Our field crews clean fibre connectors in patch panels and on loose patch cords, often one-handed in a rack.
We need a pen-type dry cleaner that does one cleaning per push and is thrown away when empty.

1. Volume: 300,000 a year.
2. It cleans 2.5 mm ferrules inside SC, ST and FC adapters (IEC 61754-4, -2 and -13). An SC adapter's mouth is 9.0 x 7.4 mm. The ferrule face lies 7 mm beyond the surface on which the cleaner's nose seats.
3. It also cleans loose plugs, including ST plugs whose ferrule stands out by up to 8 mm. Anything needed for this stays attached to the pen, and fitting it must not use up a cleaning.
4. It reaches ports recessed 30 mm deeper, locked at that reach, without tools. Changing the reach takes a press of less than 10 N.
5. It gives at least 700 cleanings, each with fresh material. Used material never goes back across the ferrule.
6. Each cleaning covers at least the central 0.25 mm of the end face.
7. The ferrules are sprung at about 8 N and must not be pushed back.
8. The hand pushes with no more than 20 N. The pen resets itself on withdrawal.
9. The user knows without looking that a cleaning is complete, and can see when the pen is nearly empty.
10. It survives 5 N sideways at the front of the nose, from leaning on the pen.
11. Carried in a pocket: at most 200 mm long, ready to carry, with a body of at most 20 mm square and a mass below 35 g.
12. No liquid and no power. The cleaning end must not charge up and attract dust, and is covered between uses.

The designer's answer:

**What the port and the hand dictate**

The cleaning end must enter a sleeve made for a 2.5 mm ferrule and press on the glass with less than 8 N. The hand has 20 N to press, turn, feed and reset. The worst structural case is 5 N sideways at the end of a long, thin nose.

**Decisions**

1. **Clean with a thread that turns as it is drawn.** A 0.2 mm microfibre thread drawn straight across wipes a stripe narrower than the 0.25 mm zone. Turned through half a circle, it sweeps the whole zone. A 1.5 mm tape would cover it without turning. But 0.1 mm tape takes 0.15 mm² of section against 0.04 mm² for packed thread, nearly four times the volume, and must lie flat round every bend.

2. **Let the push into the port do the work.** The nose stalls on the adapter while the hand drives the shell another 10 mm. A plunger at the rear could be pressed before the nose is seated. Inside the shell, a frame moves with the hand and a carrier stays with the nose. Their relative travel drives everything.

3. **Slide the whole inner unit forward for recessed ports.** If only the nose telescoped by 30 mm, it would pull out 60 mm of thread, about ten cleanings' worth. Instead frame, carrier, reels and nozzle move together by 35 mm. A sprung button locks in two pairs of square notches.

4. **Turn the tip with a helix.** Three pins in the frame run in three grooves of 18 mm lead on the shaft's drum. Ten millimetres gives 10/18 x 360 = 200 degrees. Play in grooves and fork takes about 22 degrees, which leaves about half a turn. A 20 mm lead would leave only about 158. The drum is hollow, with a 4 mm bore, so both thread legs pass through it. Thrust bears on small shoulders at the shaft's neck, at about 1.9 mm radius, to keep friction torque low.

5. **Give the tip its own spring.** The 2.4 mm tip stands 8.5 mm out of the nozzle. It yields 1.5 mm before the nozzle seats, which puts its face at the required 7 mm. The spring has 0.5 mm wire, 3.9 mm mean diameter and 20 active coils: 70,000 x 0.5⁴/(8 x 3.9³ x 20) = 0.46 N/mm. From 27.5 mm free to 20 mm fitted it gives 3.5 N, then 4.1 N in an adapter and 5.5 N at the full 4.5 mm of travel.

6. **Feed by rack and ratchet.** The frame's rack turns an 18-tooth gear of 4.5 mm pitch radius by 10/4.5 rad = 127 degrees. Its pawls carry the take-up reel round by five ratchet teeth, 100 degrees, drawing about 5 to 8 mm. On the return the pawls slip and a back-stop holds the reel. Another pawl drags on the supply reel to keep the thread taut.

7. **Size the thread pack.** It is 6.9 mm wide between radii of 2.2 and 3.8 mm: 208 mm³, or 5.2 m at 0.04 mm². At a mean draw of about 6.1 mm that is over 800 cleanings.

8. **Reset with one return spring.** With 0.6 mm wire, 6.4 mm mean diameter and 17 active coils it has 0.29 N/mm. Compressed by 13.5 mm at rest and 23.5 mm at full stroke, it gives 3.9 and 6.8 N.

9. **Signal the end by sound.** A cam on the carrier bends a click arm on the frame. The arm's finger drops off a sheer edge 0.5 mm before the end of the stroke and strikes an anvil.

10. **Carry side load in the nozzle's root.** The tube is 7.2 mm outside and 5.3 mm inside where it starts to flare: 26 mm³ of section modulus. 5 N x 76 mm = 380 Nmm gives 15 MPa, against about 65 MPa for acetal. The flare runs into a flange held in a T-slot of the carrier.

11. **Serve loose plugs with a guide cap on a cord.** Its 2.55 mm bore centres the ferrule over the tip, which lies 3.8 mm below the mouth. An 8 mm ferrule therefore pushes the tip in by 4.2 mm of its 4.5. A sprung tongue holds the cap lightly on the nozzle, and a hinged cover shuts over the tip.

**Materials and moulds for 300,000 a year**

All plastic pieces are injection moulded.
- **Shell, ABS.** Walls run from 1.5 mm at the rear to about 2.1 mm at the front, because the long core needs draft. Eight narrow parallel ways inside guide the unit with 0.15 mm each side. The shell holds about 13.5 cm³, or 14 g; in aluminium it would be 36 g and break the mass limit alone.
- **Frame, carrier, nozzle, shaft, tip and reels, acetal**, for sliding and for spring arms. The tip is an antistatic grade. Arms are freed by slits, walls are drafted, and the shaft's groove flanks slope at 45 degrees so that the steel draws out.
- **Drive gear, PA6**, running against acetal. Its gate sits in a well, so the vestige stays below the running face.
- **Cap and cover, PP**, for the tongue and snap clips. **Band, TPE.**
- **Indicator pane, red SAN**, bonded to a ledge over the supply reel. White thread shows bright and the bare black reel dark.

**Bought in**

- Polyester microfibre thread, 0.2 mm
- Return spring in spring steel and tip spring in stainless 304, both with closed ends
- Clear 1 mm tether cord

**Building round the thread**

1. Lay the carrier open side up. Fit the wound supply reel, the take-up reel and the gear.
2. Screw the shaft into the frame's collar. Add the tip spring, snap in the tip and slide on the nozzle.
3. Loop the thread through shaft and tip, lay it behind the carrier's divider and hitch it to the take-up reel.
4. Snap the frame onto the carrier, which meshes the rack and presses the nozzle's flange into its slot. Fit the return spring.
5. Bond the pane into the shell and anchor the cord. Slide the shell over the unit until the button latches.
6. Fit cap, cover and band. Test click, feed and both reaches.

**Check against the brief**

1. Volume: not shown. Every piece is moulded, coiled or bought by length, but cavities, cycle times and threading time are to be worked out.
2. Ports: met for SC; the nozzle's fit in ST and FC adapters is to be tested. The tip is 2.4 mm, the nozzle 5.1 mm at its end and 7.2 mm behind, inside the 9.0 x 7.4 mm mouth, and the face reaches 7 mm. The tip's 4.1 N is slightly above the return spring's 3.9 N, so the stroke may start just before the nozzle seats; to be tested.
3. Loose plugs: travel 4.2 of 4.5 mm as drawn; the tolerances of cap, nozzle, shaft and tip must be added up against the 0.3 mm left. An ST ferrule then loads the tip with about 5.4 N, more than the return spring's 3.9 N, so the stroke may start before the plug seats; to be tested. Fitting the cap should take about 3 N, below the 3.9 N that starts a stroke; to be tested.
4. Reach: met, 35 mm against 30 mm. The button should need 4 to 8 N, depending on how far its root gives; to be tested. Extended, I expect the tip to wander about 0.6 mm each way.
5. Cleanings: over 800 by calculation. If the thread pulls hard, the reel gains four teeth instead of five and draws about 4 to 6 mm. The tip's yield also slackens the thread, so a new pen draws only about 3.5 mm while on the ferrule and the rest on release. With an 8 mm ferrule in the cap it draws under 1 mm there; a larger take-up core would add to this. The reel can settle back by up to a tooth, about 1.5 mm; the tip should take this up as it comes out. No used thread on the ferrule: missed on the return, when the tip turns back on the face with the thread it has just used. It must lift off first, which isn't in the model yet; the settling is to be tested.
6. Area: about half a turn, with 0.36 mm of thread lying flat across the 0.25 mm zone; cleaning result to be tested.
7. Ferrule force: met, 5.5 N at most against 8 N, while the tip has travel left (see 3).
8. Hand force: the return spring asks 6.8 N at full stroke, and the tip's 4.1 N is carried within that. With friction and click I estimate up to 14.5 N; to be tested. The return is the tighter point: friction may take up to 3.4 of the last 3.9 N; to be tested. More preload in this spring would help, also against the early starts in 2 and 3.
9. Signals: the click's loudness is to be tested. The window shows the reel only in the short position; whether white turns to black in good time is to be tested.
10. Side load: the tube is met at 15 MPa. I estimate local peaks of about 54 MPa at the flange, so this joint is to be tested.
11. Size and mass: met. 128 + 36.5 + 13.9 = 178.4 of 200 mm with the cap on, 18 of 20 mm square, 27 of 35 g.
12. Dry and unpowered: met. The cover shuts over the tip, but nothing is sealed and the button's slot stays open. Static is to be tested; only the tip is antistatic, and if it charges, shaft and nozzle need that grade too.

design.py (build123d, millimetres) builds the pieces and their assembly, and ends with product, the parts list, where each made piece names the folder of its shop programs. Its other words: bodies: what moves as one, the first standing still; joins: how the copies of a body hold; joints: a tree, each at 0 in the pose drawn; after: joints that move first; holds_by: the pair that keeps a setting, or hand, or load; stops: copies that meet at the end of a range; couples: gears, screws, belts and cables; followers: pushed along until they touch; springs: their two ends; cables: drawn only; order: each copy with the way it comes from, and how far; show: about six seconds of the product at work; beside: lies by the product; in_place: wound, tied or threaded where it sits; limbs: a latch, tab or flap that bends as part of its piece; yearly: how many are made in a year; spec: the ratings, loads, sizes and flows of such a product; lead: screwed in along its way; tools: tool points with their payload. Part 1 of 2:

FILE: design.py
"""One-click cleaner for 2.5 mm fibre connectors. The pen's axis is X: the shell's nose is at 0, the tip points to -X, the lock button to -Y."""
from math import acos, cos, degrees, pi, radians, sin, tan

from build123d import *


PLAY, DRAFT, SNAP, RELIEF, LEAD_IN = 0.2, 0.5, 0.3, 0.3, 0.3
SLIT = 1  # frees a spring arm
STROKE, EXTENSION = 10, 35
TIP_YIELD, TIP_TRAVEL = 1.5, 4.5  # the nozzle seats on an adapter at the first; the rest is for a bare ST ferrule in the cap
OVERRUN = 0.5  # past the front notches, so that the button always latches

# Shell
SHELL_L, SHELL_W, SHELL_CHAMFER = 128, 18, 2
NOSE_L, NOSE_D, NOSE_BORE = 7.5, 8.5, 7.5
BORE_W, BORE_CHAMFER, BORE_END, BORE_STEP, NOSE_LAND = 15, 1.2, 7.5, 12.6, 2
BORE_DRAFT = 0.3  # on long, draw-polished cores, to keep the walls even
WAY_GAP, WAY_W, WAY_OFFSET, WAY_RAMP = 13.7, 1.2, 3, 2.5  # two parallel ways on each wall guide the unit and keep it shut
SLOT_X, SLOT_W = (71.5, 125), 4.5
LOCK_X, NOTCH_L, NOTCH_W = 119.5, 2, 7.6
SCOOP_R, SCOOP_DEPTH, POINTER_Z, POINTER_R = 12, 0.6, 5.6, 1
CHEVRON_X, CHEVRON_PITCH, CHEVRON_W, CHEVRON_H = 8.5, 5.7, 3.4, 10.2
FLUTE_X, FLUTE_R, FLUTE_DEPTH = (12, 118), 18, 0.4
WINDOW_X, WINDOW_L, WINDOW_W = 75, 12, 4
PANE_Z, PANE_T, LEDGE = 7.6, 0.8, 0.7
TETHER_D, TETHER_HOLE, ANCHOR_X = 1, 1.2, 5.5

# Carrier
UNIT_W, FLOOR, SIDE, WALL, FRONT_T, COLLAR_T = 13.4, 1, 1.1, 1.2, 2.2, 3
FLOOR_Y = UNIT_W / 2 - FLOOR
PLATE_Y = WALL - UNIT_W / 2  # inner face of the frame's plate
ROOM_W, ROOM_H = UNIT_W - 2 * SIDE, FLOOR_Y - PLATE_Y - PLAY
FRONT_X = BORE_END + OVERRUN + EXTENSION
DRUM_X = FRONT_X + FRONT_T
COLLAR_X = DRUM_X + STROKE
PARTITION_X = COLLAR_X + COLLAR_T
FLANGE_W, FLANGE_T, FLANGE_CORNER, FLANGE_TIGHT = 9.4, 1.2, 1.5, 0.1  # a T-slot carries the nozzle
LIP_T, LIP_GAP, LIP_BACK = 1.3, 7.5, 0.5
THRUST_X = DRUM_X - WALL
FLANGE_X = THRUST_X - FLANGE_T
LIP_X = FLANGE_X - LIP_T
LIP_FUNNEL = (FRONT_X + LIP_BACK - BORE_END + NOSE_LAND, NOSE_BORE, FRONT_X + LIP_BACK, BORE_STEP, BORE_CHAMFER)  # the shell's, set back
SUPPLY_X, SUPPLY_Z, TAKE_UP_X, SEAT_X = WINDOW_X, 1.1, 86.5, 96
AXLE_D, AXLE_L, DIVIDER_X, DIVIDER_Z, DIVIDER_T = 2.4, 10.5, (68, 76.8), -3.9, 1
RAIL_END, RAIL_Y = 112.5, (-6, -2.5)
DETENT_T, DETENT_H, DETENT_ANGLE = 0.8, 1.5, 17
POST_W, CARRIER_POST_L = 5.4, 13

# Click, in (x, z) from the drop. The finger is lifted 1.4 by the cam's inner ramp, falls off its sheer end 0.5 before the stroke ends
# and strikes the anvil; on the return the cam's slanted face leads it round the outside
DROP_X, FINGER_Z, FINGER_H = 65, (3.6, 4.7), 1.6
CLICK_X, CLICK_ROOT_X, CLICK_ROOT_T, CLICK_GAP_Z = DROP_X + STROKE - 0.5, PARTITION_X + 0.3, 2.5, 1.8
CAM = [(0, 3.25), (1.2, 3.25), (2.7, 3.6), (3.5, 4.2), (3.5, 4.4), (1.1, 4.4), (0, 3.75)]
FINGER = [(0, FINGER_Z[1]), (-1.3, FINGER_Z[1]), (-2.4, 3.9), (-2.4, FINGER_Z[0]), (-1.3, FINGER_Z[0]), (0, 4.4)]
ANVIL_X, ANVIL_Z, SHELF_X, SHELF_Z = -1, 4.6, (-2.2, 3.6), 3.1
SHELF_Y = PLATE_Y + FINGER_H + PLAY

# Frame and lock button
PLATE_W, ARM_X, ARM_W, PRESS_ANGLE = ROOM_W, 104, 5.6, 6.3
ARM_ROOT_L, ARM_ROOT_H = 2.2, 0.9
BUTTON_L, BUTTON_W, BUTTON_Y, WING_Y, DIAMOND = 3.4, 4.1, -9, -8.1, (1, 1.5)
ARROW_X, ARROW_R, ARM_RIB_H, BARB_Y = 110, 2, 0.7, -8.2
END_X, END_T, FRAME_POST_L = 123.5, 1.5, 2
CHEEK_T, RIB_H, HOOK_L, HOOK_H, HOOK_REACH = 0.9, 2, 3, 1.4, 0.7
HOOK_X, HOOK_Y = RAIL_END - HOOK_L - 0.5, RAIL_Y[1] + PLAY
PIN_X, PIN_R, PIN_TIP_D, PIN_H, PIN_CONE, PIN_BACK = COLLAR_X + COLLAR_T / 2, 3.1, 0.9, 1, 37, 0.3

# Rotary shaft: 200 degrees a stroke, of which backlash leaves half a turn at the tip
DRUM_D, DRUM_BORE, JOURNAL_D, ROD_D, NECK_D, THRUST_D = 7.6, 4, 5.6, 4.4, 3.2, 4
DRUM_ENDS = (DRUM_X + 0.4, PARTITION_X - 0.5)  # clear of both walls: only the neck's small shoulders take thrust
SHAFT_END, MOUTH_R = PARTITION_X + WALL + 0.5, 0.4
GROOVES, LEAD, GROOVE_R, GROOVE_FLOOR = 3, 18, 2.9, 1.2
THREAD_SLOT, WEB, PIERCING, FORK_L, CATCH_L = 1.2, 1.6, 0.9, 12.5, 3

# Nozzle and tip
NOZZLE_X, NOZZLE_END_D = -36.5, 5.1  # enters the 9.0 x 7.4 mouth of an SC adapter and seats 7 before the ferrule, IEC 61754-4
NOZZLE_D, STEP_X, STEP_R, NOZZLE_EDGE = 7.2, (-22, -19), 2, 0.4
NOZZLE_BORE, TIP_BORE, FUNNEL_X = 4.7, 2.6, (-22, -18.5)
FLARE_X, FLARE_D, FLARE_FLATS = 39.5, 10.4, 7.4  # leads the tube's bending into the flange
TIP_X, TIP_D, TIP_EDGE = -45, 2.4, 0.15  # slides in the split sleeve for a 2.5 mm ferrule, IEC 61754-4, -2 and -13
TIP_SLIT, SLIT_RAMP, EYE_D, EYE_Y, FACE_T = 0.6, 3, 0.5, 0.6, 0.8
TRACK_W, TRACK_DEPTH, TRACK_R = 0.25, 0.06, 0.2  # keeps the thread on the fibre, and leaves it proud of the face
TIP_SEAT_X, STEM_D, STEM_L, TANG_T, BARB_L, BARB_H = -16.8, 3.2, 15.5, THREAD_SLOT - PLAY, 2, 0.6
FORK_X = TIP_SEAT_X + STEM_L + TIP_TRAVEL
CATCH_X = FORK_X + CATCH_L

# Reels and gear, along their own Z from the carrier's floor
SUPPLY_R, TAKE_UP_R, CORE_R, TAKE_UP_CORE_R, REEL_BORE, GEAR_BORE, DISC_T = 4.3, 5.4, 2.2, 2.6, 2.6, 2.5, 0.8
PACK_Z, SUPPLY_W, TAKE_UP_W = PLAY + DISC_T, 6.9, 5.2  # the supply reel's upper flange passes 0.5 under the rack
GEAR_Z = PACK_Z + TAKE_UP_W + DISC_T + PLAY
DRAG_TEETH, TOOTH_H, CLUTCH_R, CLUTCH_RAMP = 20, 0.4, 4.7, 6
PAWL_R, PAWL_T, PAWL_H, PAWL_ARC, PAWL_NOSE, SPOKE_ARC = 4.2, 0.7, 1.2, 106, -42, 20
MODULE, GEAR_TEETH, PRESSURE_ANGLE, BACKLASH, RACK_TEETH = 0.5, 18, 20, 0.1, 10
PITCH_R = MODULE * GEAR_TEETH / 2
RATCHET_TEETH = GEAR_TEETH  # clutch and back-stop have the gear's pitch, so they are in time however reel and gear go in
PAWL_GAP = 13  # the pawls come to rest this far behind a tooth, so they drop in despite their play and flex
WELL_R, WELL_D, WELL_DEPTH = 2.7, 1.6, 0.6  # keeps a gate vestige of 0.5 below the gear's face
THREAD_D, FULL_R = 0.2, 3.8  # 5.2 m of thread for 800 pushes; five ratchet teeth a push, or four if it pulls hard, draw 4 to 8 mm
LEADER_R = TAKE_UP_CORE_R + THREAD_D
REELS = ((SUPPLY_X, SUPPLY_Z, SUPPLY_R), (TAKE_UP_X, 0, TAKE_UP_R))

# Springs: 4 to 7 N to return; 4.1 N on the tip in an adapter and 5.5 N at most, which also limits the thread's pull
RETURN_SPRING = {"wire": 0.6, "outer": 7, "active_coils": 17, "free_length": 41, "fitted_length": END_X - SEAT_X}
TIP_SPRING = {"wire": 0.5, "outer": 4.4, "active_coils": 20, "free_length": 27.5, "fitted_length": FORK_X - TIP_SEAT_X}

CAP_D, CAP_H, COVER_H, COVER_WALL, COVER_AJAR, COVER_OPEN, TAB, TAB_ARC = 8, 17, 6, 0.7, 8, 185, 0.5, 40
SEAT_D, SEAT_H = 6.2, 1.3  # a plug's housing seats here, above the hinge
BEAD_ARC, BEAD = 30, [(3, 0.1), (CAP_D / 2 - COVER_WALL + SNAP, 0.7), (3, SEAT_H)]  # (r, z) of the catch that holds the cover shut
GUIDE_BORE, SPIGOT_D, SPIGOT_H, SPIGOT_TOP, TIP_DEPTH = 2.55, 4.4, 3.1, 3.4, 3.8  # for a plug's 2.5 mm ferrule, IEC 61754-4, -2 and -13
MOUTH_Z = CAP_H + SEAT_H + SPIGOT_H
SOCKET_D, SOCKET_H, CONE_D, CONE_H, EYE_R = 5.3, MOUTH_Z - TIP_DEPTH - NOZZLE_X + TIP_X, 3.4, 3, 1.3
TONGUE_Z, TONGUE_W, PAD_W, GRIP = 2.3, 3.4, 1.4, 0.35
PAD_Y = NOZZLE_END_D - SOCKET_D / 2 - GRIP
HINGE_X, PIVOT_D, KNUCKLE_R, KNUCKLE_W, CLIP_R, CLIP_W, THROAT = -4.4, 1, 0.8, 1.2, 1.25, 0.9, 0.75
CAP_AT, CAP_TURN = (16.2, 19, 0), -45
BAND_D, BAND_T, BAND_W = 6.8, 1.1, 3
BAND_AT, BAND_TURN, BAND_LEAN = (5.5, 20.5, 6.3), 150, 47

UP = (Align.CENTER, Align.CENTER, Align.MIN)


def at_x(x):
    """Sketch plane across the pen: (y, z), extruding rearward."""
    return Plane.YZ.offset(x)


def at_y(y):
    """Sketch plane along the pen: (x, z), extruding toward the button's side."""
    return Plane.XZ.offset(-y)


def polar(r, angle):
    return r * cos(radians(angle)), r * sin(radians(angle))


def slope(angle):
    return tan(radians(angle))


def span(u0, u1, v0, v1):
    """Corners of a rectangle between limits."""
    return [(u0, v0), (u1, v0), (u1, v1), (u0, v1)]


def octagon(width, corner):
    a, b = width / 2, width / 2 - corner
    return [(a, -b), (a, b), (b, a), (-b, a), (-a, b), (-a, -b), (-b, -a), (b, -a)]


def make_funnel(x_round, d, x_flat, width, corner):
    """Eight facets that run from a circle to a chamfered square."""
    with BuildLine(at_x(x_round)) as circle:
        for side in range(0, 360, 90):
            CenterArc((0, 0), d / 2, side - 30, 60)
            CenterArc((0, 0), d / 2, side + 30, 30)
    with BuildLine(at_x(x_flat)) as square:
        Polyline(octagon(width, corner), close=True)
    return Solid.make_loft([circle.wire(), square.wire()], ruled=True)


def make_bore():
    """The room inside the shell; the step at its front stops the extended carrier."""
    funnel = make_funnel(NOSE_LAND, NOSE_BORE, BORE_END, BORE_STEP, BORE_CHAMFER)
    with BuildPart() as way:
        with BuildSketch():
            Polygon((BORE_END, WAY_GAP / 2), (SHELL_L - WAY_RAMP, WAY_GAP / 2), (SHELL_L, BORE_W / 2), (BORE_END, BORE_W / 2), align=None)
        extrude(amount=WAY_W / 2, both=True)
    with BuildPart() as bore:
        with BuildSketch(at_x(SHELL_L)):
            Polygon(octagon(BORE_W, BORE_CHAMFER), align=None)
        extrude(amount=BORE_END - SHELL_L, taper=BORE_DRAFT)
        with Locations([Rot(wall, 0, 0) * Pos(0, 0, side * WAY_OFFSET) for wall in range(0, 360, 90) for side in (1, -1)]):
            add(way.part, mode=Mode.SUBTRACT)
        add(funnel)
        with BuildSketch(at_x(0)):
            Circle(NOSE_BORE / 2)
        extrude(amount=NOSE_LAND)
    return bore.part


def make_shell():
    half, locks = SHELL_W / 2, (LOCK_X - EXTENSION, LOCK_X)
    nose, bore = make_funnel(0, NOSE_D, NOSE_L, SHELL_W, SHELL_CHAMFER), make_bore()
    with BuildPart() as shell:
        with BuildSketch(at_x(NOSE_L)):
            Polygon(octagon(SHELL_W, SHELL_CHAMFER), align=None)
        extrude(amount=SHELL_L - NOSE_L)
        add(nose)
        add(bore, mode=Mode.SUBTRACT)
        # finger scoops, each with a pointer
        with Locations([(x, SCOOP_DEPTH - half - SCOOP_R) for x in locks]):
            Cylinder(SCOOP_R, SHELL_W, mode=Mode.SUBTRACT)
        with BuildSketch(at_y(SCOOP_DEPTH - half)):
            with Locations(Location((locks[0], -POINTER_Z), 90), Location((locks[1], POINTER_Z), -90)):
                RegularPolygon(POINTER_R, 3)
        extrude(amount=RELIEF / 2, both=True)
        # slot and lock notches
        with BuildSketch(at_y(-ROOM_W / 2)):
            Polygon(span(*SLOT_X, -SLOT_W / 2, SLOT_W / 2), align=None)
            with Locations([(x, 0) for x in locks]):
                Rectangle(NOTCH_L, NOTCH_W)
        extrude(amount=half, mode=Mode.SUBTRACT)
        # thumb chevrons
        with BuildSketch(at_y(RELIEF - half)):
            w, h = CHEVRON_W, CHEVRON_H / 2
            with Locations((CHEVRON_X, 0), (CHEVRON_X + CHEVRON_PITCH, 0)):
                Polygon((0, 0), (w, -h), (2 * w, -h), (w, 0), (2 * w, h), (w, h), align=None)
        extrude(amount=RELIEF, mode=Mode.SUBTRACT)
        # flute in the top, and the window with a ledge all round for the indicator
        flute = Plane.XY.offset(half + FLUTE_R - FLUTE_DEPTH)
        with BuildSketch(flute):
            SlotCenterPoint((sum(FLUTE_X) / 2, 0), (FLUTE_X[1], 0), 2 * FLUTE_R)
            split(bisect_by=Plane.XZ)
        revolve(axis=Axis(flute.origin, (1, 0, 0)), mode=Mode.SUBTRACT)
        for z, inset in ((PANE_Z, 0), (ROOM_W / 2, 2 * LEDGE)):
            with BuildSketch(Plane((WINDOW_X, 0, z))):
                SlotOverall(WINDOW_L - inset, WINDOW_W - inset)
            extrude(amount=half, mode=Mode.SUBTRACT)
        # the tether's end is melted to a head behind this hole
        with BuildSketch(at_y(half)):
            with Locations((ANCHOR_X, 0)):
                Circle(TETHER_HOLE / 2)
        extrude(amount=half, mode=Mode.SUBTRACT)
    return shell.part


def make_indicator():
    with BuildPart() as pane:
        with BuildSketch():
            SlotOverall(WINDOW_L - PLAY, WINDOW_W - PLAY)
        extrude(amount=PANE_T)
    return pane.part


def make_post(x, length):
    """A cross of two ribs that centres the return spring"""
    with BuildPart() as post:
        with BuildSketch(at_x(x)):
            Rectangle(POST_W, WALL)
            Rectangle(WALL, POST_W)
        extrude(amount=length)
    return post.part


def make_upright(outline, height):
    """A drafted wall or pin that stands on the carrier's floor, with a lead-in round its top."""
    with BuildPart() as upright:
        with BuildSketch(at_y(FLOOR_Y)):
            add(outline)
        extrude(amount=height - 2 * LEAD_IN, taper=DRAFT)
        extrude(upright.faces().sort_by(Axis.Y)[0], amount=2 * LEAD_IN, taper=25)
    return upright.part


def make_flange(width, corner):
    """The nozzle's flange, or its slot: a slight wedge from the carrier's floor up to the frame's plate. The slot's corners brace the lips."""
    with BuildPart() as flange:
        with BuildSketch(at_y(FLOOR_Y)):
            Polygon(span(FLANGE_X, THRUST_X, -width / 2, width / 2), align=None)
        extrude(amount=ROOM_H, taper=-DRAFT)
        chamfer(flange.edges().filter_by(Axis.X).group_by(Axis.Y)[-1], corner)
    return flange.part


def make_lips():
    """Two lips hold the nozzle's flange against the thrust wall. They follow the shell's funnel, which they enter when extended."""
    funnel = make_funnel(*LIP_FUNNEL)
    with BuildPart() as lips:
        with BuildSketch(at_y(UNIT_W / 2)):
            Polygon(span(LIP_X, THRUST_X, LIP_GAP / 2, UNIT_W / 2), align=None)
            mirror(about=Plane.XZ)
        extrude(amount=FLOOR + ROOM_H, taper=DRAFT)
        add(funnel, mode=Mode.INTERSECT)
    return lips.part


def make_shelf_opening():
    """The room from the floor up to the click's shelf."""
    with BuildPart() as opening:
        with BuildSketch(at_y(UNIT_W / 2)):
            with Locations((DROP_X, 0)):
                Polygon(span(SHELF_X[0] - PLAY, SHELF_X[1] + PLAY, SHELF_Z - PLAY, ROOM_W / 2 + PLAY), align=None)
        extrude(amount=UNIT_W / 2 - SHELF_Y - WALL, taper=DRAFT)
    return opening.part


def make_carrier():
    half, room = UNIT_W / 2, ROOM_W / 2
    post, opening = make_post(SEAT_X - PLAY, CARRIER_POST_L + PLAY), make_shelf_opening()
    lips, slot = make_lips(), make_flange(FLANGE_W, FLANGE_CORNER)
    walls = [make_upright(Pos(x + t / 2, 0) * Rectangle(t, UNIT_W - SIDE), ROOM_H) for x, t in ((FRONT_X, FRONT_T), (PARTITION_X, WALL), (SEAT_X - WALL, WALL))]
    axles = [make_upright(Pos(x, z) * Circle(AXLE_D / 2), AXLE_L) for x, z, _ in REELS]
    with BuildPart() as carrier:
        # side walls, which run on as two rails for the frame's hooks
        with BuildSketch(at_y(FLOOR_Y)):
            Polygon(span(FRONT_X, RAIL_END, room, half), align=None)
            mirror(about=Plane.XZ)
        extrude(amount=FLOOR_Y - RAIL_Y[0], taper=DRAFT)
        with BuildSketch(at_y(FLOOR_Y)):
            Polygon(span(SEAT_X, SHELL_L, -UNIT_W, UNIT_W), align=None)
        extrude(amount=FLOOR_Y - RAIL_Y[1], mode=Mode.SUBTRACT)
        # floor and three cross walls
        with BuildSketch(at_x(FRONT_X)):
            Polygon((FLOOR_Y, -half), (half, FLOOR - half), (half, half - FLOOR), (FLOOR_Y, half), align=None)
        extrude(amount=SEAT_X - FRONT_X)
        add([*walls, lips, post])
        add(slot, mode=Mode.SUBTRACT)
        # the frame's rack, cheeks and button arm pass the last wall
        with BuildSketch(at_x(SEAT_X - WALL)):
            Polygon(span(-half, PLATE_Y + RIB_H + PLAY, PITCH_R - MODULE - PLAY, room + PLAY / 2), align=None)
            Polygon(span(-half, PLATE_Y + ARM_ROOT_H + PLAY, 0, room), align=None)
            mirror(about=Plane.XZ)
        extrude(amount=WALL, mode=Mode.SUBTRACT)
        # flared seats for the shaft's neck and journal
        for start, end, d in ((THRUST_X, DRUM_X, NECK_D + PLAY), (PARTITION_X, PARTITION_X + WALL, JOURNAL_D + PLAY)):
            with BuildSketch(at_x(start)):
                Circle(d / 2)
                Polygon((0, d / 2), (-half, d / 2 + SLIT / 2), (-half, -d / 2 - SLIT / 2), (0, -d / 2), align=None)
            extrude(amount=end - start, mode=Mode.SUBTRACT)
        # sight opening over the supply reel
        with BuildSketch(Plane((WINDOW_X, 0, room - PLAY))):
            SlotOverall(WINDOW_L, WINDOW_W)
        extrude(amount=half, mode=Mode.SUBTRACT)
        # two pawl arms over openings in the floor: one drags on the supply reel, the other stops the take-up reel running back
        for x, z, r in REELS:
            nose, inner, foot = polar(r - TOOTH_H, DETENT_ANGLE), r + PLAY / 2, -room - z
            outer = inner + DETENT_T
            top = outer * slope(DETENT_ANGLE)
            with BuildSketch(at_y(half)):
                with Locations((x, z)):
                    Polygon(span(nose[0] - SLIT, outer + SLIT, foot, top + SLIT), align=None)
            extrude(amount=FLOOR, mode=Mode.SUBTRACT)
            with BuildSketch(at_y(FLOOR_Y)):
                with Locations((x, z)):
                    Polygon((inner, foot - PLAY), (outer, foot - PLAY), (outer, top), nose, (inner, 0), align=None)
            extrude(amount=DETENT_H)
            with Locations(Location((x, FLOOR_Y - DETENT_H + TOOTH_H, z), (90, 0, 0))):  # the reel pushes the nose aside as it goes in
                Cone(r - TOOTH_H - PLAY / 2, r, TOOTH_H, align=UP, mode=Mode.SUBTRACT)
        add(axles)
        # a wall from floor to frame, behind which the used thread passes the supply reel
        with BuildSketch(at_y(FLOOR_Y)):
            SlotCenterPoint((sum(DIVIDER_X) / 2, DIVIDER_Z), (DIVIDER_X[1], DIVIDER_Z), DIVIDER_T)
        extrude(amount=ROOM_H, taper=DRAFT)
        # the click's cam and anvil, on a shelf over an opening in the floor
        add(opening, mode=Mode.SUBTRACT)
        with BuildSketch(at_y(SHELF_Y)):
            with Locations((DROP_X, 0)):
                Polygon(span(*SHELF_X, SHELF_Z, room + PLAY), align=None)
        extrude(amount=-WALL)
        with BuildSketch(at_y(SHELF_Y)):
            with Locations((DROP_X, 0)):
                Polygon(CAM, align=None)
                Polygon(span(SHELF_X[0], ANVIL_X, ANVIL_Z, room + PLAY), align=None)
        extrude(amount=FINGER_H)
    return carrier.part

def make_frame():
    half, plate = UNIT_W / 2, PLATE_W / 2
    cheek, bore = plate - CHEEK_T, DRUM_D / 2 + PLAY
    post = make_post(END_X + PLAY, -FRAME_POST_L - PLAY)
    with BuildPart() as frame:
        # end wall, which guides the frame in the shell, and its two cheeks
        with BuildSketch(at_y(PLATE_Y)):
            Polygon(span(END_X, END_X + END_T, -half, half), align=None)
            Polygon(span(ARM_X - ARM_ROOT_L, END_X, cheek, plate), align=None)
            mirror(about=Plane.XZ)
        extrude(amount=PLATE_Y - half, taper=DRAFT)
        with BuildSketch():
            low, high = PLATE_Y + RIB_H, HOOK_Y + HOOK_H
            Polygon((SEAT_X, low), (HOOK_X, low), (HOOK_X, high), (HOOK_X + HOOK_L, high), (END_X, FLOOR_Y / 2), (END_X, half), (SEAT_X, half), align=None)
        extrude(amount=half, both=True, mode=Mode.SUBTRACT)
        with BuildSketch(at_y(PLATE_Y)):
            Polygon(span(END_X, END_X + END_T, -half, half), align=None)
        extrude(amount=WALL)
        with BuildSketch(at_x(SEAT_X)):
            Polygon(octagon(UNIT_W, SIDE), align=None)
        extrude(amount=SHELL_L - SEAT_X, mode=Mode.INTERSECT)
        add(post)
        # plate, with the button arm and the click arm cut free
        with BuildSketch(at_y(PLATE_Y)):
            Polygon(span(FRONT_X, END_X, -plate, plate), align=None)
            Polygon(span(ARM_X, END_X, -ARM_W / 2 - SLIT, ARM_W / 2 + SLIT), align=None, mode=Mode.SUBTRACT)
            Polygon(span(LOCK_X - NOTCH_L, END_X, -cheek, cheek), align=None, mode=Mode.SUBTRACT)
            Polygon(span(ARM_X, LOCK_X + BUTTON_L / 2, -ARM_W / 2, ARM_W / 2), align=None)
            Polygon(span(CLICK_ROOT_X, CLICK_X + SLIT, CLICK_GAP_Z, plate), align=None, mode=Mode.SUBTRACT)
            Polygon((CLICK_ROOT_X, plate), (CLICK_ROOT_X, plate - CLICK_ROOT_T), (CLICK_X, FINGER_Z[0]), (CLICK_X, FINGER_Z[1]), align=None)
        extrude(amount=WALL)
        with BuildSketch(at_y(PLATE_Y)):
            with Locations((CLICK_X, 0)):
                Polygon(FINGER, align=None)
        extrude(amount=-FINGER_H)
        # the button arm's thick root, and the bar that ties it to the cheeks
        with BuildSketch():
            Polygon((ARM_X, PLATE_Y), (LOCK_X, PLATE_Y), (ARM_X, PLATE_Y + ARM_ROOT_H), align=None)
        extrude(amount=ARM_W / 2, both=True)
        with BuildSketch(at_y(PLATE_Y)):
            Polygon(span(ARM_X - ARM_ROOT_L, ARM_X, -cheek - PLAY, cheek + PLAY), align=None)
        extrude(amount=-ARM_ROOT_H)
        # lock button with its wings, diamond and arrow
        with Locations(Location((LOCK_X, PLATE_Y, 0), (90, 0, 0))):
            Box(NOTCH_L - 2 * PLAY, NOTCH_W - 2 * PLAY, PLATE_Y - WING_Y, align=UP)
            Box(BUTTON_L, BUTTON_W, PLATE_Y - BUTTON_Y, align=UP)
        with BuildSketch(at_y(BUTTON_Y)):
            with Locations((LOCK_X, 0)):
                Polygon((DIAMOND[0], 0), (0, DIAMOND[1]), (-DIAMOND[0], 0), (0, -DIAMOND[1]), align=None)
        extrude(amount=-WALL, mode=Mode.SUBTRACT)
        with BuildSketch(at_y(-half)):
            with Locations((ARROW_X, 0)):
                RegularPolygon(ARROW_R, 3, rotation=180)
        extrude(amount=RELIEF)
        # in the slot: a rib that stiffens the arm against the push, and a barb that keeps the unit in the shell
        with BuildSketch():
            foot = LOCK_X - BUTTON_L / 2
            Polygon((ARROW_X + ARROW_R / 2, -half), (foot, -half - ARM_RIB_H), (foot, -half), align=None)
            Polygon((END_X, -half), (END_X + END_T - SNAP, BARB_Y), (END_X + END_T, BARB_Y), (END_X + END_T, -half), align=None)
        extrude(amount=BUTTON_W / 2, both=True)
        # hooks that snap over the carrier's rails
        with BuildSketch(at_x(HOOK_X)):
            Polygon((HOOK_Y, plate - PLAY), (high, plate - PLAY), (HOOK_Y + SNAP, plate + HOOK_REACH), (HOOK_Y, plate + HOOK_REACH), align=None)
            mirror(about=Plane.XZ)
        extrude(amount=HOOK_L)
        # rack, its teeth bevelled where the gear enters
        pitch, root, crest = pi * MODULE, PITCH_R + 1.25 * MODULE, PITCH_R - MODULE
        wide, narrow = (pitch / 4 + (z - PITCH_R) * slope(PRESSURE_ANGLE) for z in (root, crest))
        with BuildSketch(at_y(PLATE_Y)):
            Polygon(span(TAKE_UP_X - 2 * pitch, ARM_X, root, plate), align=None)
            with Locations([(TAKE_UP_X + (k - 1.5) * pitch, 0) for k in range(RACK_TEETH)]):
                Polygon((-wide, root), (-narrow, crest), (narrow, crest), (wide, root), align=None)
        extrude(amount=-RIB_H)
        with BuildSketch(at_x(TAKE_UP_X - 2 * pitch)):
            Polygon((low, crest), (low, root - PLAY), (low - LEAD_IN, crest), align=None)
        extrude(amount=RACK_TEETH * pitch, mode=Mode.SUBTRACT)
        # collar with three conical pins; the two ribs behind it are the rest stop
        with BuildSketch(at_y(FLOOR_Y - PLAY)):
            Polygon(span(COLLAR_X, PARTITION_X, PLAY - ROOM_W / 2, ROOM_W / 2 - PLAY), align=None)
        extrude(amount=ROOM_H, taper=-DRAFT)
        with BuildSketch(at_x(COLLAR_X - PLAY)):
            Circle(bore)
        extrude(amount=COLLAR_T + 2 * PLAY, mode=Mode.SUBTRACT)
        with Locations([Location((PIN_X, 0, 0), (90 + k * 360 / GROOVES, 0, 0)) * Pos(0, 0, PIN_R) for k in range(GROOVES)]):
            Cone(PIN_TIP_D / 2, PIN_TIP_D / 2 + PIN_H * slope(PIN_CONE), PIN_H, align=UP)
        with BuildSketch(at_y(PLATE_Y)):
            Polygon(span(PIN_X + PIN_BACK, PARTITION_X + WALL, PLAY - cheek, cheek - PLAY), align=None)
        extrude(amount=-UNIT_W, taper=-DRAFT, mode=Mode.SUBTRACT)
    return frame.part


def make_shaft():
    (front, back), end, root = DRUM_ENDS, SHAFT_END, FORK_X + FORK_L
    floor, depth = GROOVE_FLOOR / 2, DRUM_D / 2 - GROOVE_R + PLAY
    with BuildPart() as groove:  # flanks at 45 degrees let four pieces of steel draw out
        with BuildLine():
            path = Helix(LEAD, LEAD, GROOVE_R)
        with BuildSketch(Plane.XZ):
            Polygon((GROOVE_R, -floor), (GROOVE_R + depth, -floor - depth), (GROOVE_R + depth, floor + depth), (GROOVE_R, floor), align=None)
        sweep(path=path, is_frenet=True)
    with BuildPart() as shaft:
        with BuildSketch():
            a, b = THRUST_X - PLAY / 2, DRUM_X + PLAY / 2
            Polygon((FORK_X, 0), (end, 0), (end, JOURNAL_D / 2), (back, JOURNAL_D / 2), (back, DRUM_D / 2), (front, DRUM_D / 2),
                    (front, ROD_D / 2), (b, THRUST_D / 2), (b, NECK_D / 2), (a, NECK_D / 2), (a, THRUST_D / 2), (a - SLIT, ROD_D / 2),
                    (FORK_X, ROD_D / 2), align=None)
        revolve(axis=Axis.X)
        for k in range(GROOVES):
            add(Location((PIN_X - LEAD * 3 / 4, 0, 0), (k * 360 / GROOVES, 90, 0)) * groove.part, mode=Mode.SUBTRACT)
        with BuildSketch(at_x(end)):
            Circle(DRUM_BORE / 2)
        extrude(amount=front + WALL - end, taper=DRAFT, mode=Mode.SUBTRACT)
        fillet(shaft.edges().group_by(Axis.X)[-1].sort_by(SortBy.LENGTH)[0], MOUTH_R)  # the thread runs over this edge
        # two thread slots, which pierce the drum's front and meet in the fork
        with BuildSketch():
            Polygon((FORK_X, 0), (root, 0), (root, WEB / 2), (front + WALL, WEB / 2), (front + WALL, WEB / 2 + PIERCING),
                    (front, WEB / 2 + PIERCING), (front, ROD_D), (FORK_X, ROD_D), align=None)
            mirror(about=Plane.XZ)
        extrude(amount=THREAD_SLOT / 2, both=True, mode=Mode.SUBTRACT)
        # a window in each prong for the tip's barbs
        with BuildSketch():
            Polygon(span(CATCH_X, CATCH_X + BARB_L + TIP_TRAVEL + 2 * PLAY, -(WEB + PLAY) / 2, (WEB + PLAY) / 2), align=None)
        extrude(amount=ROD_D, both=True, mode=Mode.SUBTRACT)
    return shaft.part


def make_nozzle():
    drafted = lambda d, x, start: (x, d / 2 + abs(x - start) * slope(BORE_DRAFT))
    flange = make_flange(FLANGE_W + FLANGE_TIGHT, FLANGE_CORNER + PLAY)
    with BuildPart() as nozzle:
        with BuildSketch() as section:
            Polygon((NOZZLE_X, 0), (FLANGE_X, 0), (FLANGE_X, FLARE_D / 2), (FLARE_X, NOZZLE_D / 2),
                    (STEP_X[1], NOZZLE_D / 2), (STEP_X[0], NOZZLE_END_D / 2), (NOZZLE_X, NOZZLE_END_D / 2), align=None)
            fillet(section.vertices().group_by(Axis.X)[0].sort_by(Axis.Y)[-1], NOZZLE_EDGE)
            fillet(section.vertices().filter_by_position(Axis.X, *STEP_X).filter_by_position(Axis.Y, NOZZLE_END_D / 2, NOZZLE_D), STEP_R)
        revolve(axis=Axis.X)
        # two flats on the flare pass between the carrier's lips; the flange has a lead-in
        with BuildSketch(at_x(FLARE_X)):
            Polygon(span(-FLARE_D, FLARE_D, FLARE_FLATS / 2, FLARE_D), align=None)
            mirror(about=Plane.XZ)
        extrude(amount=FLANGE_X - FLARE_X, mode=Mode.SUBTRACT)
        add(flange)
        chamfer(nozzle.edges().filter_by(Axis.Z).group_by(Axis.Y)[-1], LEAD_IN)
        with BuildSketch():
            Polygon((NOZZLE_X, 0), (DRUM_X, 0), drafted(NOZZLE_BORE, DRUM_X, FUNNEL_X[1]), (FUNNEL_X[1], NOZZLE_BORE / 2),
                    (FUNNEL_X[0], TIP_BORE / 2), drafted(TIP_BORE, NOZZLE_X, FUNNEL_X[0]), align=None)
        revolve(axis=Axis.X, mode=Mode.SUBTRACT)
    return nozzle.part


def make_tip():
    collar, heel, tang = TIP_SEAT_X - WALL, TIP_SEAT_X + STEM_L, TANG_T / 2
    with BuildPart() as tip:
        with BuildSketch() as section:
            Polygon((TIP_X, 0), (heel, 0), (heel, STEM_D / 2), (TIP_SEAT_X, STEM_D / 2), (TIP_SEAT_X, ROD_D / 2),
                    (collar, ROD_D / 2), (collar, TIP_D / 2), (TIP_X, TIP_D / 2), align=None)
            chamfer(section.vertices().group_by(Axis.X)[0].sort_by(Axis.Y)[-1], TIP_EDGE)
        revolve(axis=Axis.X)
        # flat tang, which slides in the shaft's fork and takes its torque; two barbs hold it in against the spring
        with BuildSketch(at_y(0)):
            Polygon((heel, 0), (CATCH_X + BARB_L, 0), (CATCH_X + BARB_L, tang), (CATCH_X, tang + BARB_H), (CATCH_X, tang), (heel, tang), align=None)
            mirror(about=Plane.XZ)
        extrude(amount=WEB / 2, both=True)
        # the thread runs in two side slits and crosses the face between two eyes
        with BuildSketch():
            x = TIP_X + FACE_T
            Polygon((x, EYE_Y - EYE_D / 2), (x + SLIT_RAMP, WEB / 2), (heel, WEB / 2), (heel, ROD_D), (x, ROD_D), align=None)
            mirror(about=Plane.XZ)
        extrude(amount=TIP_SLIT / 2, both=True, mode=Mode.SUBTRACT)
        with BuildSketch(at_x(TIP_X)):
            with Locations((EYE_Y, 0), (-EYE_Y, 0)):
                Circle(EYE_D / 2)
        extrude(amount=FACE_T, mode=Mode.SUBTRACT)
        # a shallow track from eye to eye, rounded where the thread turns in
        with BuildSketch():
            Polygon(span(TIP_X, TIP_X + TRACK_DEPTH + TRACK_R, -EYE_Y, EYE_Y), align=None)
            with Locations((TIP_X + TRACK_DEPTH + FACE_T / 2, 0)):
                RectangleRounded(FACE_T, 2 * EYE_Y - EYE_D + TRACK_DEPTH, TRACK_R, mode=Mode.SUBTRACT)
        extrude(amount=TRACK_W / 2, both=True, mode=Mode.SUBTRACT)
    return tip.part


def make_spool(core, rim, teeth, flange, width, height):
    """A spool with saw teeth round its lower rim; the thread is hitched round its core."""
    with BuildPart() as spool:
        Cylinder(core, height, align=UP)
        with BuildSketch(Plane.XY.offset(PLAY)):
            Polygon([polar(r, DETENT_ANGLE + 1 + k * 360 / teeth) for k in range(teeth) for r in (rim - TOOTH_H, rim)], align=None)
        extrude(amount=DISC_T)
        with Locations((0, 0, PACK_Z + width)):
            Cylinder(flange, DISC_T, align=UP)
        Cylinder(REEL_BORE / 2, height, align=UP, mode=Mode.SUBTRACT)
    return spool.part


def make_supply_reel():
    return make_spool(CORE_R, SUPPLY_R, DRAG_TEETH, SUPPLY_R - RELIEF, SUPPLY_W, ROOM_H)


def make_take_up_reel():
    spool = make_spool(TAKE_UP_CORE_R, TAKE_UP_R, RATCHET_TEETH, TAKE_UP_R, TAKE_UP_W, GEAR_Z)
    with BuildPart() as reel:
        add(spool)
        with BuildSketch(Plane.XY.offset(GEAR_Z - PLAY)):  # inner ratchet for the gear's pawls, with a lead-in
            Circle(TAKE_UP_R)
            Circle(CLUTCH_R, mode=Mode.SUBTRACT)
            with PolarLocations(0, RATCHET_TEETH, PAWL_NOSE + PAWL_GAP):
                Polygon((CLUTCH_R - TOOTH_H, 0), (CLUTCH_R + PLAY, 0), polar(CLUTCH_R + PLAY, CLUTCH_RAMP), polar(CLUTCH_R, CLUTCH_RAMP), align=None)
        extrude(amount=PLAY + PAWL_H + LEAD_IN)
        with Locations((0, 0, GEAR_Z + PAWL_H)):
            Cone(CLUTCH_R - TOOTH_H - PLAY / 2, CLUTCH_R + PLAY / 2, LEAD_IN, align=UP, mode=Mode.SUBTRACT)
    return reel.part


def make_gear():
    base, crest, height = PITCH_R * cos(radians(PRESSURE_ANGLE)), PITCH_R + MODULE, ROOM_H - GEAR_Z
    involute = lambda r: degrees(tan(acos(base / r)) - acos(base / r))
    half = 90 / GEAR_TEETH - degrees(BACKLASH / 2 / PITCH_R) + involute(PITCH_R)
    flank = [polar(r, half - involute(r)) for r in (base, (base + PITCH_R) / 2, PITCH_R, (PITCH_R + crest) / 2, crest)]
    with BuildSketch() as tooth:
        with BuildLine():
            Spline(flank)
            Polyline(flank[0], polar(CORE_R, half), (CORE_R, 0))
            Line(flank[-1], (flank[-1][0], 0))
            mirror(about=Plane.XZ)
        make_face()
    with BuildSketch() as pawl:
        with BuildLine():
            inner, nose, heel = PAWL_R - PAWL_T, CLUTCH_R - PLAY / 4, -PAWL_ARC - SPOKE_ARC
            CenterArc((0, 0), inner, -PAWL_ARC, PAWL_ARC)
            Polyline((inner, 0), (nose, 0), polar(nose, -2), polar(PAWL_R, -CLUTCH_RAMP))
            CenterArc((0, 0), PAWL_R, -PAWL_ARC, PAWL_ARC - CLUTCH_RAMP)
            Polyline(polar(PAWL_R, -PAWL_ARC), polar(PAWL_R - RELIEF, heel),  # the heel falls away, so that no tooth catches it as the pawls slip
                     polar(CORE_R - PLAY, heel - SPOKE_ARC / 2), polar(CORE_R - PLAY, -PAWL_ARC), polar(inner, -PAWL_ARC))
        make_face()
    with BuildPart() as gear:
        Cylinder(CORE_R, height, align=UP)
        with BuildSketch():
            with PolarLocations(0, 2, PAWL_NOSE):
                add(pawl.sketch)
        extrude(amount=PAWL_H)
        with BuildSketch(Plane.XY.offset(height)):
            Circle(PITCH_R - 1.25 * MODULE)
            with PolarLocations(0, GEAR_TEETH, 90):
                add(tooth.sketch)
        extrude(amount=PAWL_H + SLIT - height)
        with BuildSketch(Plane.XZ):  # the teeth are bevelled where the rack enters
            Polygon((PITCH_R, height), (crest + PLAY, height), (crest + PLAY, height - LEAD_IN), align=None)
        revolve(axis=Axis.Z, mode=Mode.SUBTRACT)
        with Locations((WELL_R, 0, height - WELL_DEPTH)):
            Cylinder(WELL_D / 2, WELL_DEPTH, align=UP, mode=Mode.SUBTRACT)
        Cylinder(GEAR_BORE / 2, height, align=UP, mode=Mode.SUBTRACT)
    return gear.part


def make_socket():
    """The room in the cap for the nozzle's end, and the cone that leads the tip into the guide bore."""
    with BuildPart() as socket:
        with BuildSketch(Plane.XZ):
            r = SOCKET_D / 2 + SOCKET_H * slope(DRAFT)
            Polygon((0, 0), (r + LEAD_IN, 0), (r, LEAD_IN), (SOCKET_D / 2, SOCKET_H), (CONE_D / 2, SOCKET_H),
                    (GUIDE_BORE / 2, SOCKET_H + CONE_H), (0, SOCKET_H + CONE_H), align=None)
        revolve(axis=Axis.Z)
        with BuildSketch(Plane.YZ):  # the tongue's pad rises on a long ramp
            Polygon((r, TONGUE_Z), (CAP_D / 2, TONGUE_Z), (CAP_D / 2, SOCKET_H), (PAD_Y, SOCKET_H), (PAD_Y, SOCKET_H - SLIT - LEAD_IN), align=None)
        extrude(amount=PAD_W / 2, both=True, mode=Mode.SUBTRACT)
    return socket.part


def make_cap():
    r, seat, hinge, socket = CAP_D / 2, CAP_H + SEAT_H, (HINGE_X, CAP_H), make_socket()
    with BuildPart() as cap:
        with BuildSketch(Plane.XZ):  # the spigot's top is coned, so that the cover swings clear of it
            Polygon((GUIDE_BORE / 2, 0), (r, 0), (r, CAP_H), (SEAT_D / 2, CAP_H), (SEAT_D / 2, seat), (SPIGOT_D / 2, seat), (SPIGOT_D / 2, MOUTH_Z - SLIT),
                    (SPIGOT_TOP / 2, MOUTH_Z), ((GUIDE_BORE + LEAD_IN) / 2, MOUTH_Z), (GUIDE_BORE / 2, MOUTH_Z - LEAD_IN), align=None)
        revolve(axis=Axis.Z)
        add(socket, mode=Mode.SUBTRACT)
        with BuildSketch(at_y(SOCKET_D / 4)):  # a slit frees the tongue
            Polygon(span(-TONGUE_W / 2 - SLIT, TONGUE_W / 2 + SLIT, TONGUE_Z, SOCKET_H), align=None)
            Polygon(span(-TONGUE_W / 2, TONGUE_W / 2, TONGUE_Z, SOCKET_H - SLIT), align=None, mode=Mode.SUBTRACT)
        extrude(amount=-r, mode=Mode.SUBTRACT)
        # room for the cover's clips, the knuckle with its pivots, the tether's eye, and the catch
        with BuildSketch(Plane.XZ):
            with Locations(hinge):
                Circle(CLIP_R + PLAY / 4)
        extrude(amount=r, both=True, mode=Mode.SUBTRACT)
        with BuildSketch(Plane.XZ):
            with Locations(hinge):
                Circle(KNUCKLE_R)
                Polygon((0, -KNUCKLE_R), (2 * KNUCKLE_R, -2 * KNUCKLE_R), (2 * KNUCKLE_R, KNUCKLE_R), (0, KNUCKLE_R), align=None)
            with Locations((-r - EYE_R / 2, EYE_R)):
                Circle(EYE_R)
                Circle(TETHER_HOLE / 2, mode=Mode.SUBTRACT)
        extrude(amount=KNUCKLE_W / 2, both=True)
        with BuildSketch(Plane.XZ):
            with Locations(hinge):
                Circle(PIVOT_D / 2)
        extrude(amount=(KNUCKLE_W + PLAY) / 2 + CLIP_W, both=True)
        with BuildSketch(Plane.XZ.rotated((0, 0, -BEAD_ARC / 2))):
            with Locations((0, CAP_H)):
                Polygon(BEAD, align=None)
        revolve(axis=Axis.Z, revolution_arc=BEAD_ARC)
    return cap.part

def make_cover():
    """Its origin is the middle of its rim."""
    r, gap, throat = CAP_D / 2, (KNUCKLE_W + PLAY) / 2, THROAT / 2
    with BuildPart() as cover:
        with BuildSketch():
            Circle(r)
        extrude(amount=COVER_H, taper=DRAFT)
        fillet(cover.edges().sort_by(Axis.Z)[-1], RELIEF)
        with BuildSketch(Plane.XZ.rotated((0, 0, -TAB_ARC / 2))):  # thumb tab
            Polygon((r - PLAY, 0), (r + TAB, 0), (r + TAB, TAB), (r - PLAY, 4 * TAB), align=None)
        revolve(axis=Axis.Z, revolution_arc=TAB_ARC)
        # two open clips, whose flared throats spring over the pivots
        with BuildSketch(Plane.XZ):
            with Locations((HINGE_X, 0)):
                Circle(CLIP_R)
        extrude(amount=gap + CLIP_W, both=True)
        with BuildSketch(Plane.XZ):
            with Locations((HINGE_X, 0)):
                Circle((PIVOT_D + PLAY / 2) / 2)
                Polygon((throat, 0), (throat, -PIVOT_D / 2), (PIVOT_D / 2 + PLAY, -CLIP_R), (-PIVOT_D / 2 - PLAY, -CLIP_R), (-throat, -PIVOT_D / 2), (-throat, 0), align=None)
        extrude(amount=r, both=True, mode=Mode.SUBTRACT)
        with BuildSketch(Plane.XZ):
            Polygon(span(-CAP_D, 0, -CLIP_R, CLIP_R), align=None)
        extrude(amount=gap, both=True, mode=Mode.SUBTRACT)
        with BuildSketch():
            Circle(r - COVER_WALL)
        extrude(amount=COVER_H - COVER_WALL, taper=DRAFT, mode=Mode.SUBTRACT)
        with BuildSketch(Plane.XZ.rotated((0, 0, -TAB_ARC / 2))):  # groove for the catch
            Polygon(BEAD, align=None)
        revolve(axis=Axis.Z, revolution_arc=TAB_ARC, mode=Mode.SUBTRACT)
    return cover.part


def make_band():
    with BuildPart() as band:
        with BuildSketch(Plane.XZ):
            with Locations(((BAND_D - BAND_T) / 2, 0)):
                RectangleRounded(BAND_T, BAND_W, BAND_T / 3)
            with Locations((BAND_D / 2, BAND_W / 6), (BAND_D / 2, -BAND_W / 6)):
                Circle(PLAY, mode=Mode.SUBTRACT)
        revolve(axis=Axis.Z)
    return band.part


def make_tube(outer, inner, length):
    with BuildPart() as tube:
        with BuildSketch():
            Circle(outer / 2)
            Circle(inner / 2, mode=Mode.SUBTRACT)
        extrude(amount=length)
    return tube.part


def make_spring(sizes):
    return make_tube(sizes["outer"], sizes["outer"] - 2 * sizes["wire"], sizes["fitted_length"])


AXIS_Z = SHELL_W / 2
PEN = Pos(0, 0, AXIS_Z)
CAP = Location(CAP_AT, (0, 0, CAP_TURN))
HINGE = CAP * Pos(HINGE_X, 0, CAP_H)
SUPPLY, TAKE_UP = (Location((x, FLOOR_Y, AXIS_Z + z), (90, 0, 0)) for x, z, _ in REELS)
GEAR = TAKE_UP * Pos(0, 0, GEAR_Z)
BAND = Location(BAND_AT, (0, 0, BAND_TURN)) * Rot(0, BAND_LEAN, 0)


def on_axis(x):
    return Location((x, 0, AXIS_Z), (0, 90, 0))


if __name__ == "__main__":
    assembly = Compound(children=[
        PEN * make_shell(),  # Shell-1
        PEN * Pos(WINDOW_X, 0, PANE_Z) * make_indicator(),  # Indicator-1
        PEN * make_frame(),  # Frame-1
        PEN * make_carrier(),  # Carrier-1
        PEN * make_nozzle(),  # Nozzle-1
        PEN * make_shaft(),  # Rotary shaft-1
        PEN * make_tip(),  # Tip-1
        SUPPLY * make_supply_reel(),  # Supply reel-1
        TAKE_UP * make_take_up_reel(),  # Take-up reel-1
        GEAR * make_gear(),  # Drive gear-1
        SUPPLY * Pos(0, 0, PACK_Z) * make_tube(2 * FULL_R, 2 * CORE_R, SUPPLY_W),  # Fresh thread-1
        TAKE_UP * Pos(0, 0, PACK_Z) * make_tube(2 * LEADER_R, 2 * TAKE_UP_CORE_R, TAKE_UP_W),  # Used thread-1
        on_axis(SEAT_X) * make_spring(RETURN_SPRING),  # Return spring-1
        on_axis(TIP_SEAT_X) * make_spring(TIP_SPRING),  # Tip spring-1
        CAP * make_cap(),  # Guide cap-1
        HINGE * Rot(0, -COVER_AJAR, 0) * Pos(-HINGE_X, 0, 0) * make_cover(),  # Cap cover-1
        BAND * make_band(),  # Tether band-1
    ])


def at(x, y=0, z=0, place=PEN):
    """A point of the pen, or of another place, in the product's frame."""
    return list((place * Pos(x, y, z)).position)


def limits(*ranges):
    """Lowest and highest corner of a box."""
    return [[pick(pair) for pair in ranges] for pick in (min, max)]


def route(stations):
    """A cord through (body, point) stations, each heading from the one before to the one after."""
    points = [Vector(p) for _, p in stations]
    ways = [(b - a).normalized() for a, b in zip(points[:1] + points, points[1:] + points[-1:])]
    return [[body, p, list(way)] for (body, p), way in zip(stations, ways)]


def thread_leg(side):
    """From the drum's mouth along one slot and one slit to the tip's face."""
    y = side * (WEB + THREAD_D * 2) / 2
    return [["shaft", at(PARTITION_X, y), [-side, 0, 0]], ["shaft", at(FORK_X + FORK_L, y), [-side, 0, 0]],
            ["tip", at(TIP_X + FACE_T + SLIT_RAMP, y), [-side, 0, 0]], ["tip", at(TIP_X + THREAD_D, side * EYE_Y), [-side, 0, 0]]]


X, Y, Z, FORWARD, OUT = [1, 0, 0], [0, 1, 0], [0, 0, 1], [-1, 0, 0], [0, -1, 0]
PACK_Y, CHANNEL_Z = FLOOR_Y - PACK_Z - TAKE_UP_W / 2, DIVIDER_Z - DIVIDER_T / 2 - THREAD_D / 2
THREAD_PATH = [
    ["carrier", at(SUPPLY_X, PACK_Y, SUPPLY_Z + FULL_R), FORWARD], *thread_leg(1), ["tip", at(TIP_X + TRACK_DEPTH - THREAD_D / 2), OUT], *thread_leg(-1)[::-1],
    *[["carrier", at(x, PACK_Y * (x - PARTITION_X) / (TAKE_UP_X - PARTITION_X), CHANNEL_Z), X] for x in DIVIDER_X], ["carrier", at(TAKE_UP_X, PACK_Y, -LEADER_R), X]]
TETHER_LOOPS = [(-1, 1.5, -4), (-1.3, 1.3, 0), (-2.2, 1.5, 5), (-1, 2, 8.7), (2.2, 2, 5.5), (1.3, 1.3, 0), (2.5, 1.5, -3), (2.8, 0, -5.4),
                (1.8, -1.5, -3.5), (1.3, -1.3, 0), (1.2, -0.5, 3.8), (-1, -0.5, 7), (-3.3, -1, 5.3), (-1.3, -1.3, 0), (-0.5, -1.5, -4)]
TETHER_SLACK = [(ANCHOR_X, 5.5, 0), (ANCHOR_X, 9, 0), (12, 10.5, -4), (24, 10.5, -7), (28, 12, -7.5), (24, 13.5, -8), (10, 13, -7)]  # reaches the extended tip
TETHER_PATH = route([("shell", p) for p in (
    *(at(*p) for p in TETHER_SLACK), *(at(*p, BAND) for p in TETHER_LOOPS),
    at(-CAP_D / 2 - EYE_R / 2, KNUCKLE_W, EYE_R, CAP), at(-CAP_D / 2 - EYE_R / 2, -KNUCKLE_W, EYE_R, CAP))])

PAWL_ROOT = polar(PAWL_R - PAWL_T / 2, PAWL_NOSE - PAWL_ARC + 4)
EDGE = 0.1  # margin round a spring arm
DETENT_Z = EDGE - ROOM_W / 2
FEED = 5 * 360 / RATCHET_TEETH  # the take-up reel's turn in one push and return
POM = "acetal (POM)"
THREAD = {"bought": "polyester microfibre thread 0.2 mm", "material": "fabric", "finish": "white"}

product = {
    "name": "One-click fibre connector cleaner, 2.5 mm",
    "yearly": 300000,
    "pieces": {
        "Shell": {"folder": "shell", "material": "ABS", "finish": "#d2d2d4 plastic"},
        "Indicator": {"folder": "indicator", "material": "SAN", "finish": "#a5381f clear"},
        "Frame": {"folder": "frame", "material": POM, "finish": "#222222 plastic"},
        "Carrier": {"folder": "carrier", "material": POM, "finish": "#f0f0ea plastic"},
        "Nozzle": {"folder": "nozzle", "material": POM, "finish": "#128a70 plastic"},
        "Rotary shaft": {"folder": "rotary_shaft", "material": POM, "finish": "#f0f0ea plastic"},
        "Tip": {"folder": "tip", "material": POM, "finish": "#222222 plastic"},  # an antistatic grade
        "Supply reel": {"folder": "supply_reel", "material": POM, "finish": "#222222 plastic"},  # darkens the window as the thread runs out
        "Take-up reel": {"folder": "take_up_reel", "material": POM, "finish": "#f0f0ea plastic"},
        "Drive gear": {"folder": "drive_gear", "material": "PA6", "finish": "#e8e2cc plastic"},
        "Fresh thread": THREAD,
        "Used thread": THREAD,
        "Return spring": {"folder": "return_spring", "material": "spring steel", "finish": "steel"},
        "Tip spring": {"folder": "tip_spring", "material": "stainless steel 304", "finish": "stainless steel"},
        "Guide cap": {"folder": "guide_cap", "material": "PP", "finish": "clear"},
        "Cap cover": {"folder": "cap_cover", "material": "PP", "finish": "clear"},
        "Tether band": {"folder": "tether_band", "material": "TPE", "finish": "black rubber"},
    },
    "bodies": {
        "shell": ["Shell-1", "Indicator-1", "Guide cap-1", "Tether band-1"],  # cap and band only hang on the tether
        "frame": ["Frame-1"],
        "carrier": ["Carrier-1", "Nozzle-1", "Return spring-1"],
        "shaft": ["Rotary shaft-1", "Tip spring-1"],
        "tip": ["Tip-1"],
        "gear": ["Drive gear-1"],
        "take-up": ["Take-up reel-1", "Used thread-1"],
        "supply": ["Supply reel-1", "Fresh thread-1"],
        "cover": ["Cap cover-1"],
    },
    "joins": [
        ["Indicator-1", "Shell-1", "glue"], ["Frame-1", "Carrier-1", "snap"], ["Frame-1", "Shell-1", "snap"], ["Tip-1", "Rotary shaft-1", "snap"],
        ["Nozzle-1", "Carrier-1", "press"],
        ["Cap cover-1", "Guide cap-1", "snap"], ["Fresh thread-1", "Supply reel-1", "linked"], ["Used thread-1", "Take-up reel-1", "linked"],
    ],
    "joints": [
        {"name": "extend", "type": "slide", "on": "shell", "moves": "frame", "at": at(END_X), "axis": FORWARD, "range": [0, EXTENSION + OVERRUN],
         "after": {"button": PRESS_ANGLE}, "holds_by": ["Frame-1", "Shell-1"]},
        {"name": "push", "type": "slide", "on": "frame", "moves": "carrier", "at": at(SEAT_X), "axis": X, "range": [0, STROKE]},
        {"name": "wipe", "type": "hinge", "on": "carrier", "moves": "shaft", "at": at(DRUM_X), "axis": X},
        {"name": "yield", "type": "slide", "on": "shaft", "moves": "tip", "at": at(FORK_X), "axis": X, "range": [0, TIP_TRAVEL]},
        {"name": "wind", "type": "hinge", "on": "carrier", "moves": "gear", "at": at(TAKE_UP_X, FLOOR_Y - GEAR_Z), "axis": OUT},
        # the take-up reel runs on the carrier's axle, one way only: the pawls carry it round on the push and slip on the return
        {"name": "slip", "type": "hinge", "on": "gear", "moves": "take-up", "at": at(TAKE_UP_X, FLOOR_Y - GEAR_Z), "axis": OUT},
        # the thread pulls the supply reel round, at a ratio that changes as it empties
        {"name": "unwind", "type": "hinge", "on": "carrier", "moves": "supply", "at": at(SUPPLY_X, 0, SUPPLY_Z), "axis": OUT},
        # the cover swings on the cap
        {"name": "flip", "type": "hinge", "on": "shell", "moves": "cover", "at": list(HINGE.position), "axis": [*polar(1, CAP_TURN - 90), 0],
         "range": [-COVER_AJAR, COVER_OPEN - COVER_AJAR], "holds_by": ["Cap cover-1", "Guide cap-1"]},
    ],
    "stops": [
        {"joint": "extend", "at": 0, "between": ["Frame-1", "Shell-1"]},
        {"joint": "extend", "at": EXTENSION + OVERRUN, "between": ["Carrier-1", "Shell-1"]},
        {"joint": "push", "at": 0, "between": ["Carrier-1", "Frame-1"]},
        {"joint": "push", "at": STROKE, "between": ["Carrier-1", "Frame-1"]},
        {"joint": "yield", "at": 0, "between": ["Tip-1", "Rotary shaft-1"]},
        {"joint": "yield", "at": TIP_TRAVEL, "between": ["Tip-1", "Rotary shaft-1"]},
        {"joint": "flip", "at": -COVER_AJAR, "between": ["Cap cover-1", "Guide cap-1"]},
    ],
    "couples": [
        {"follows": "wipe", "drive": "push", "ratio": 360 / LEAD, "starts": GROOVES, "between": ["Rotary shaft-1", "Frame-1"]},
        {"follows": "wind", "drive": "push", "ratio": degrees(1 / PITCH_R), "between": ["Drive gear-1", "Frame-1"]},
    ],
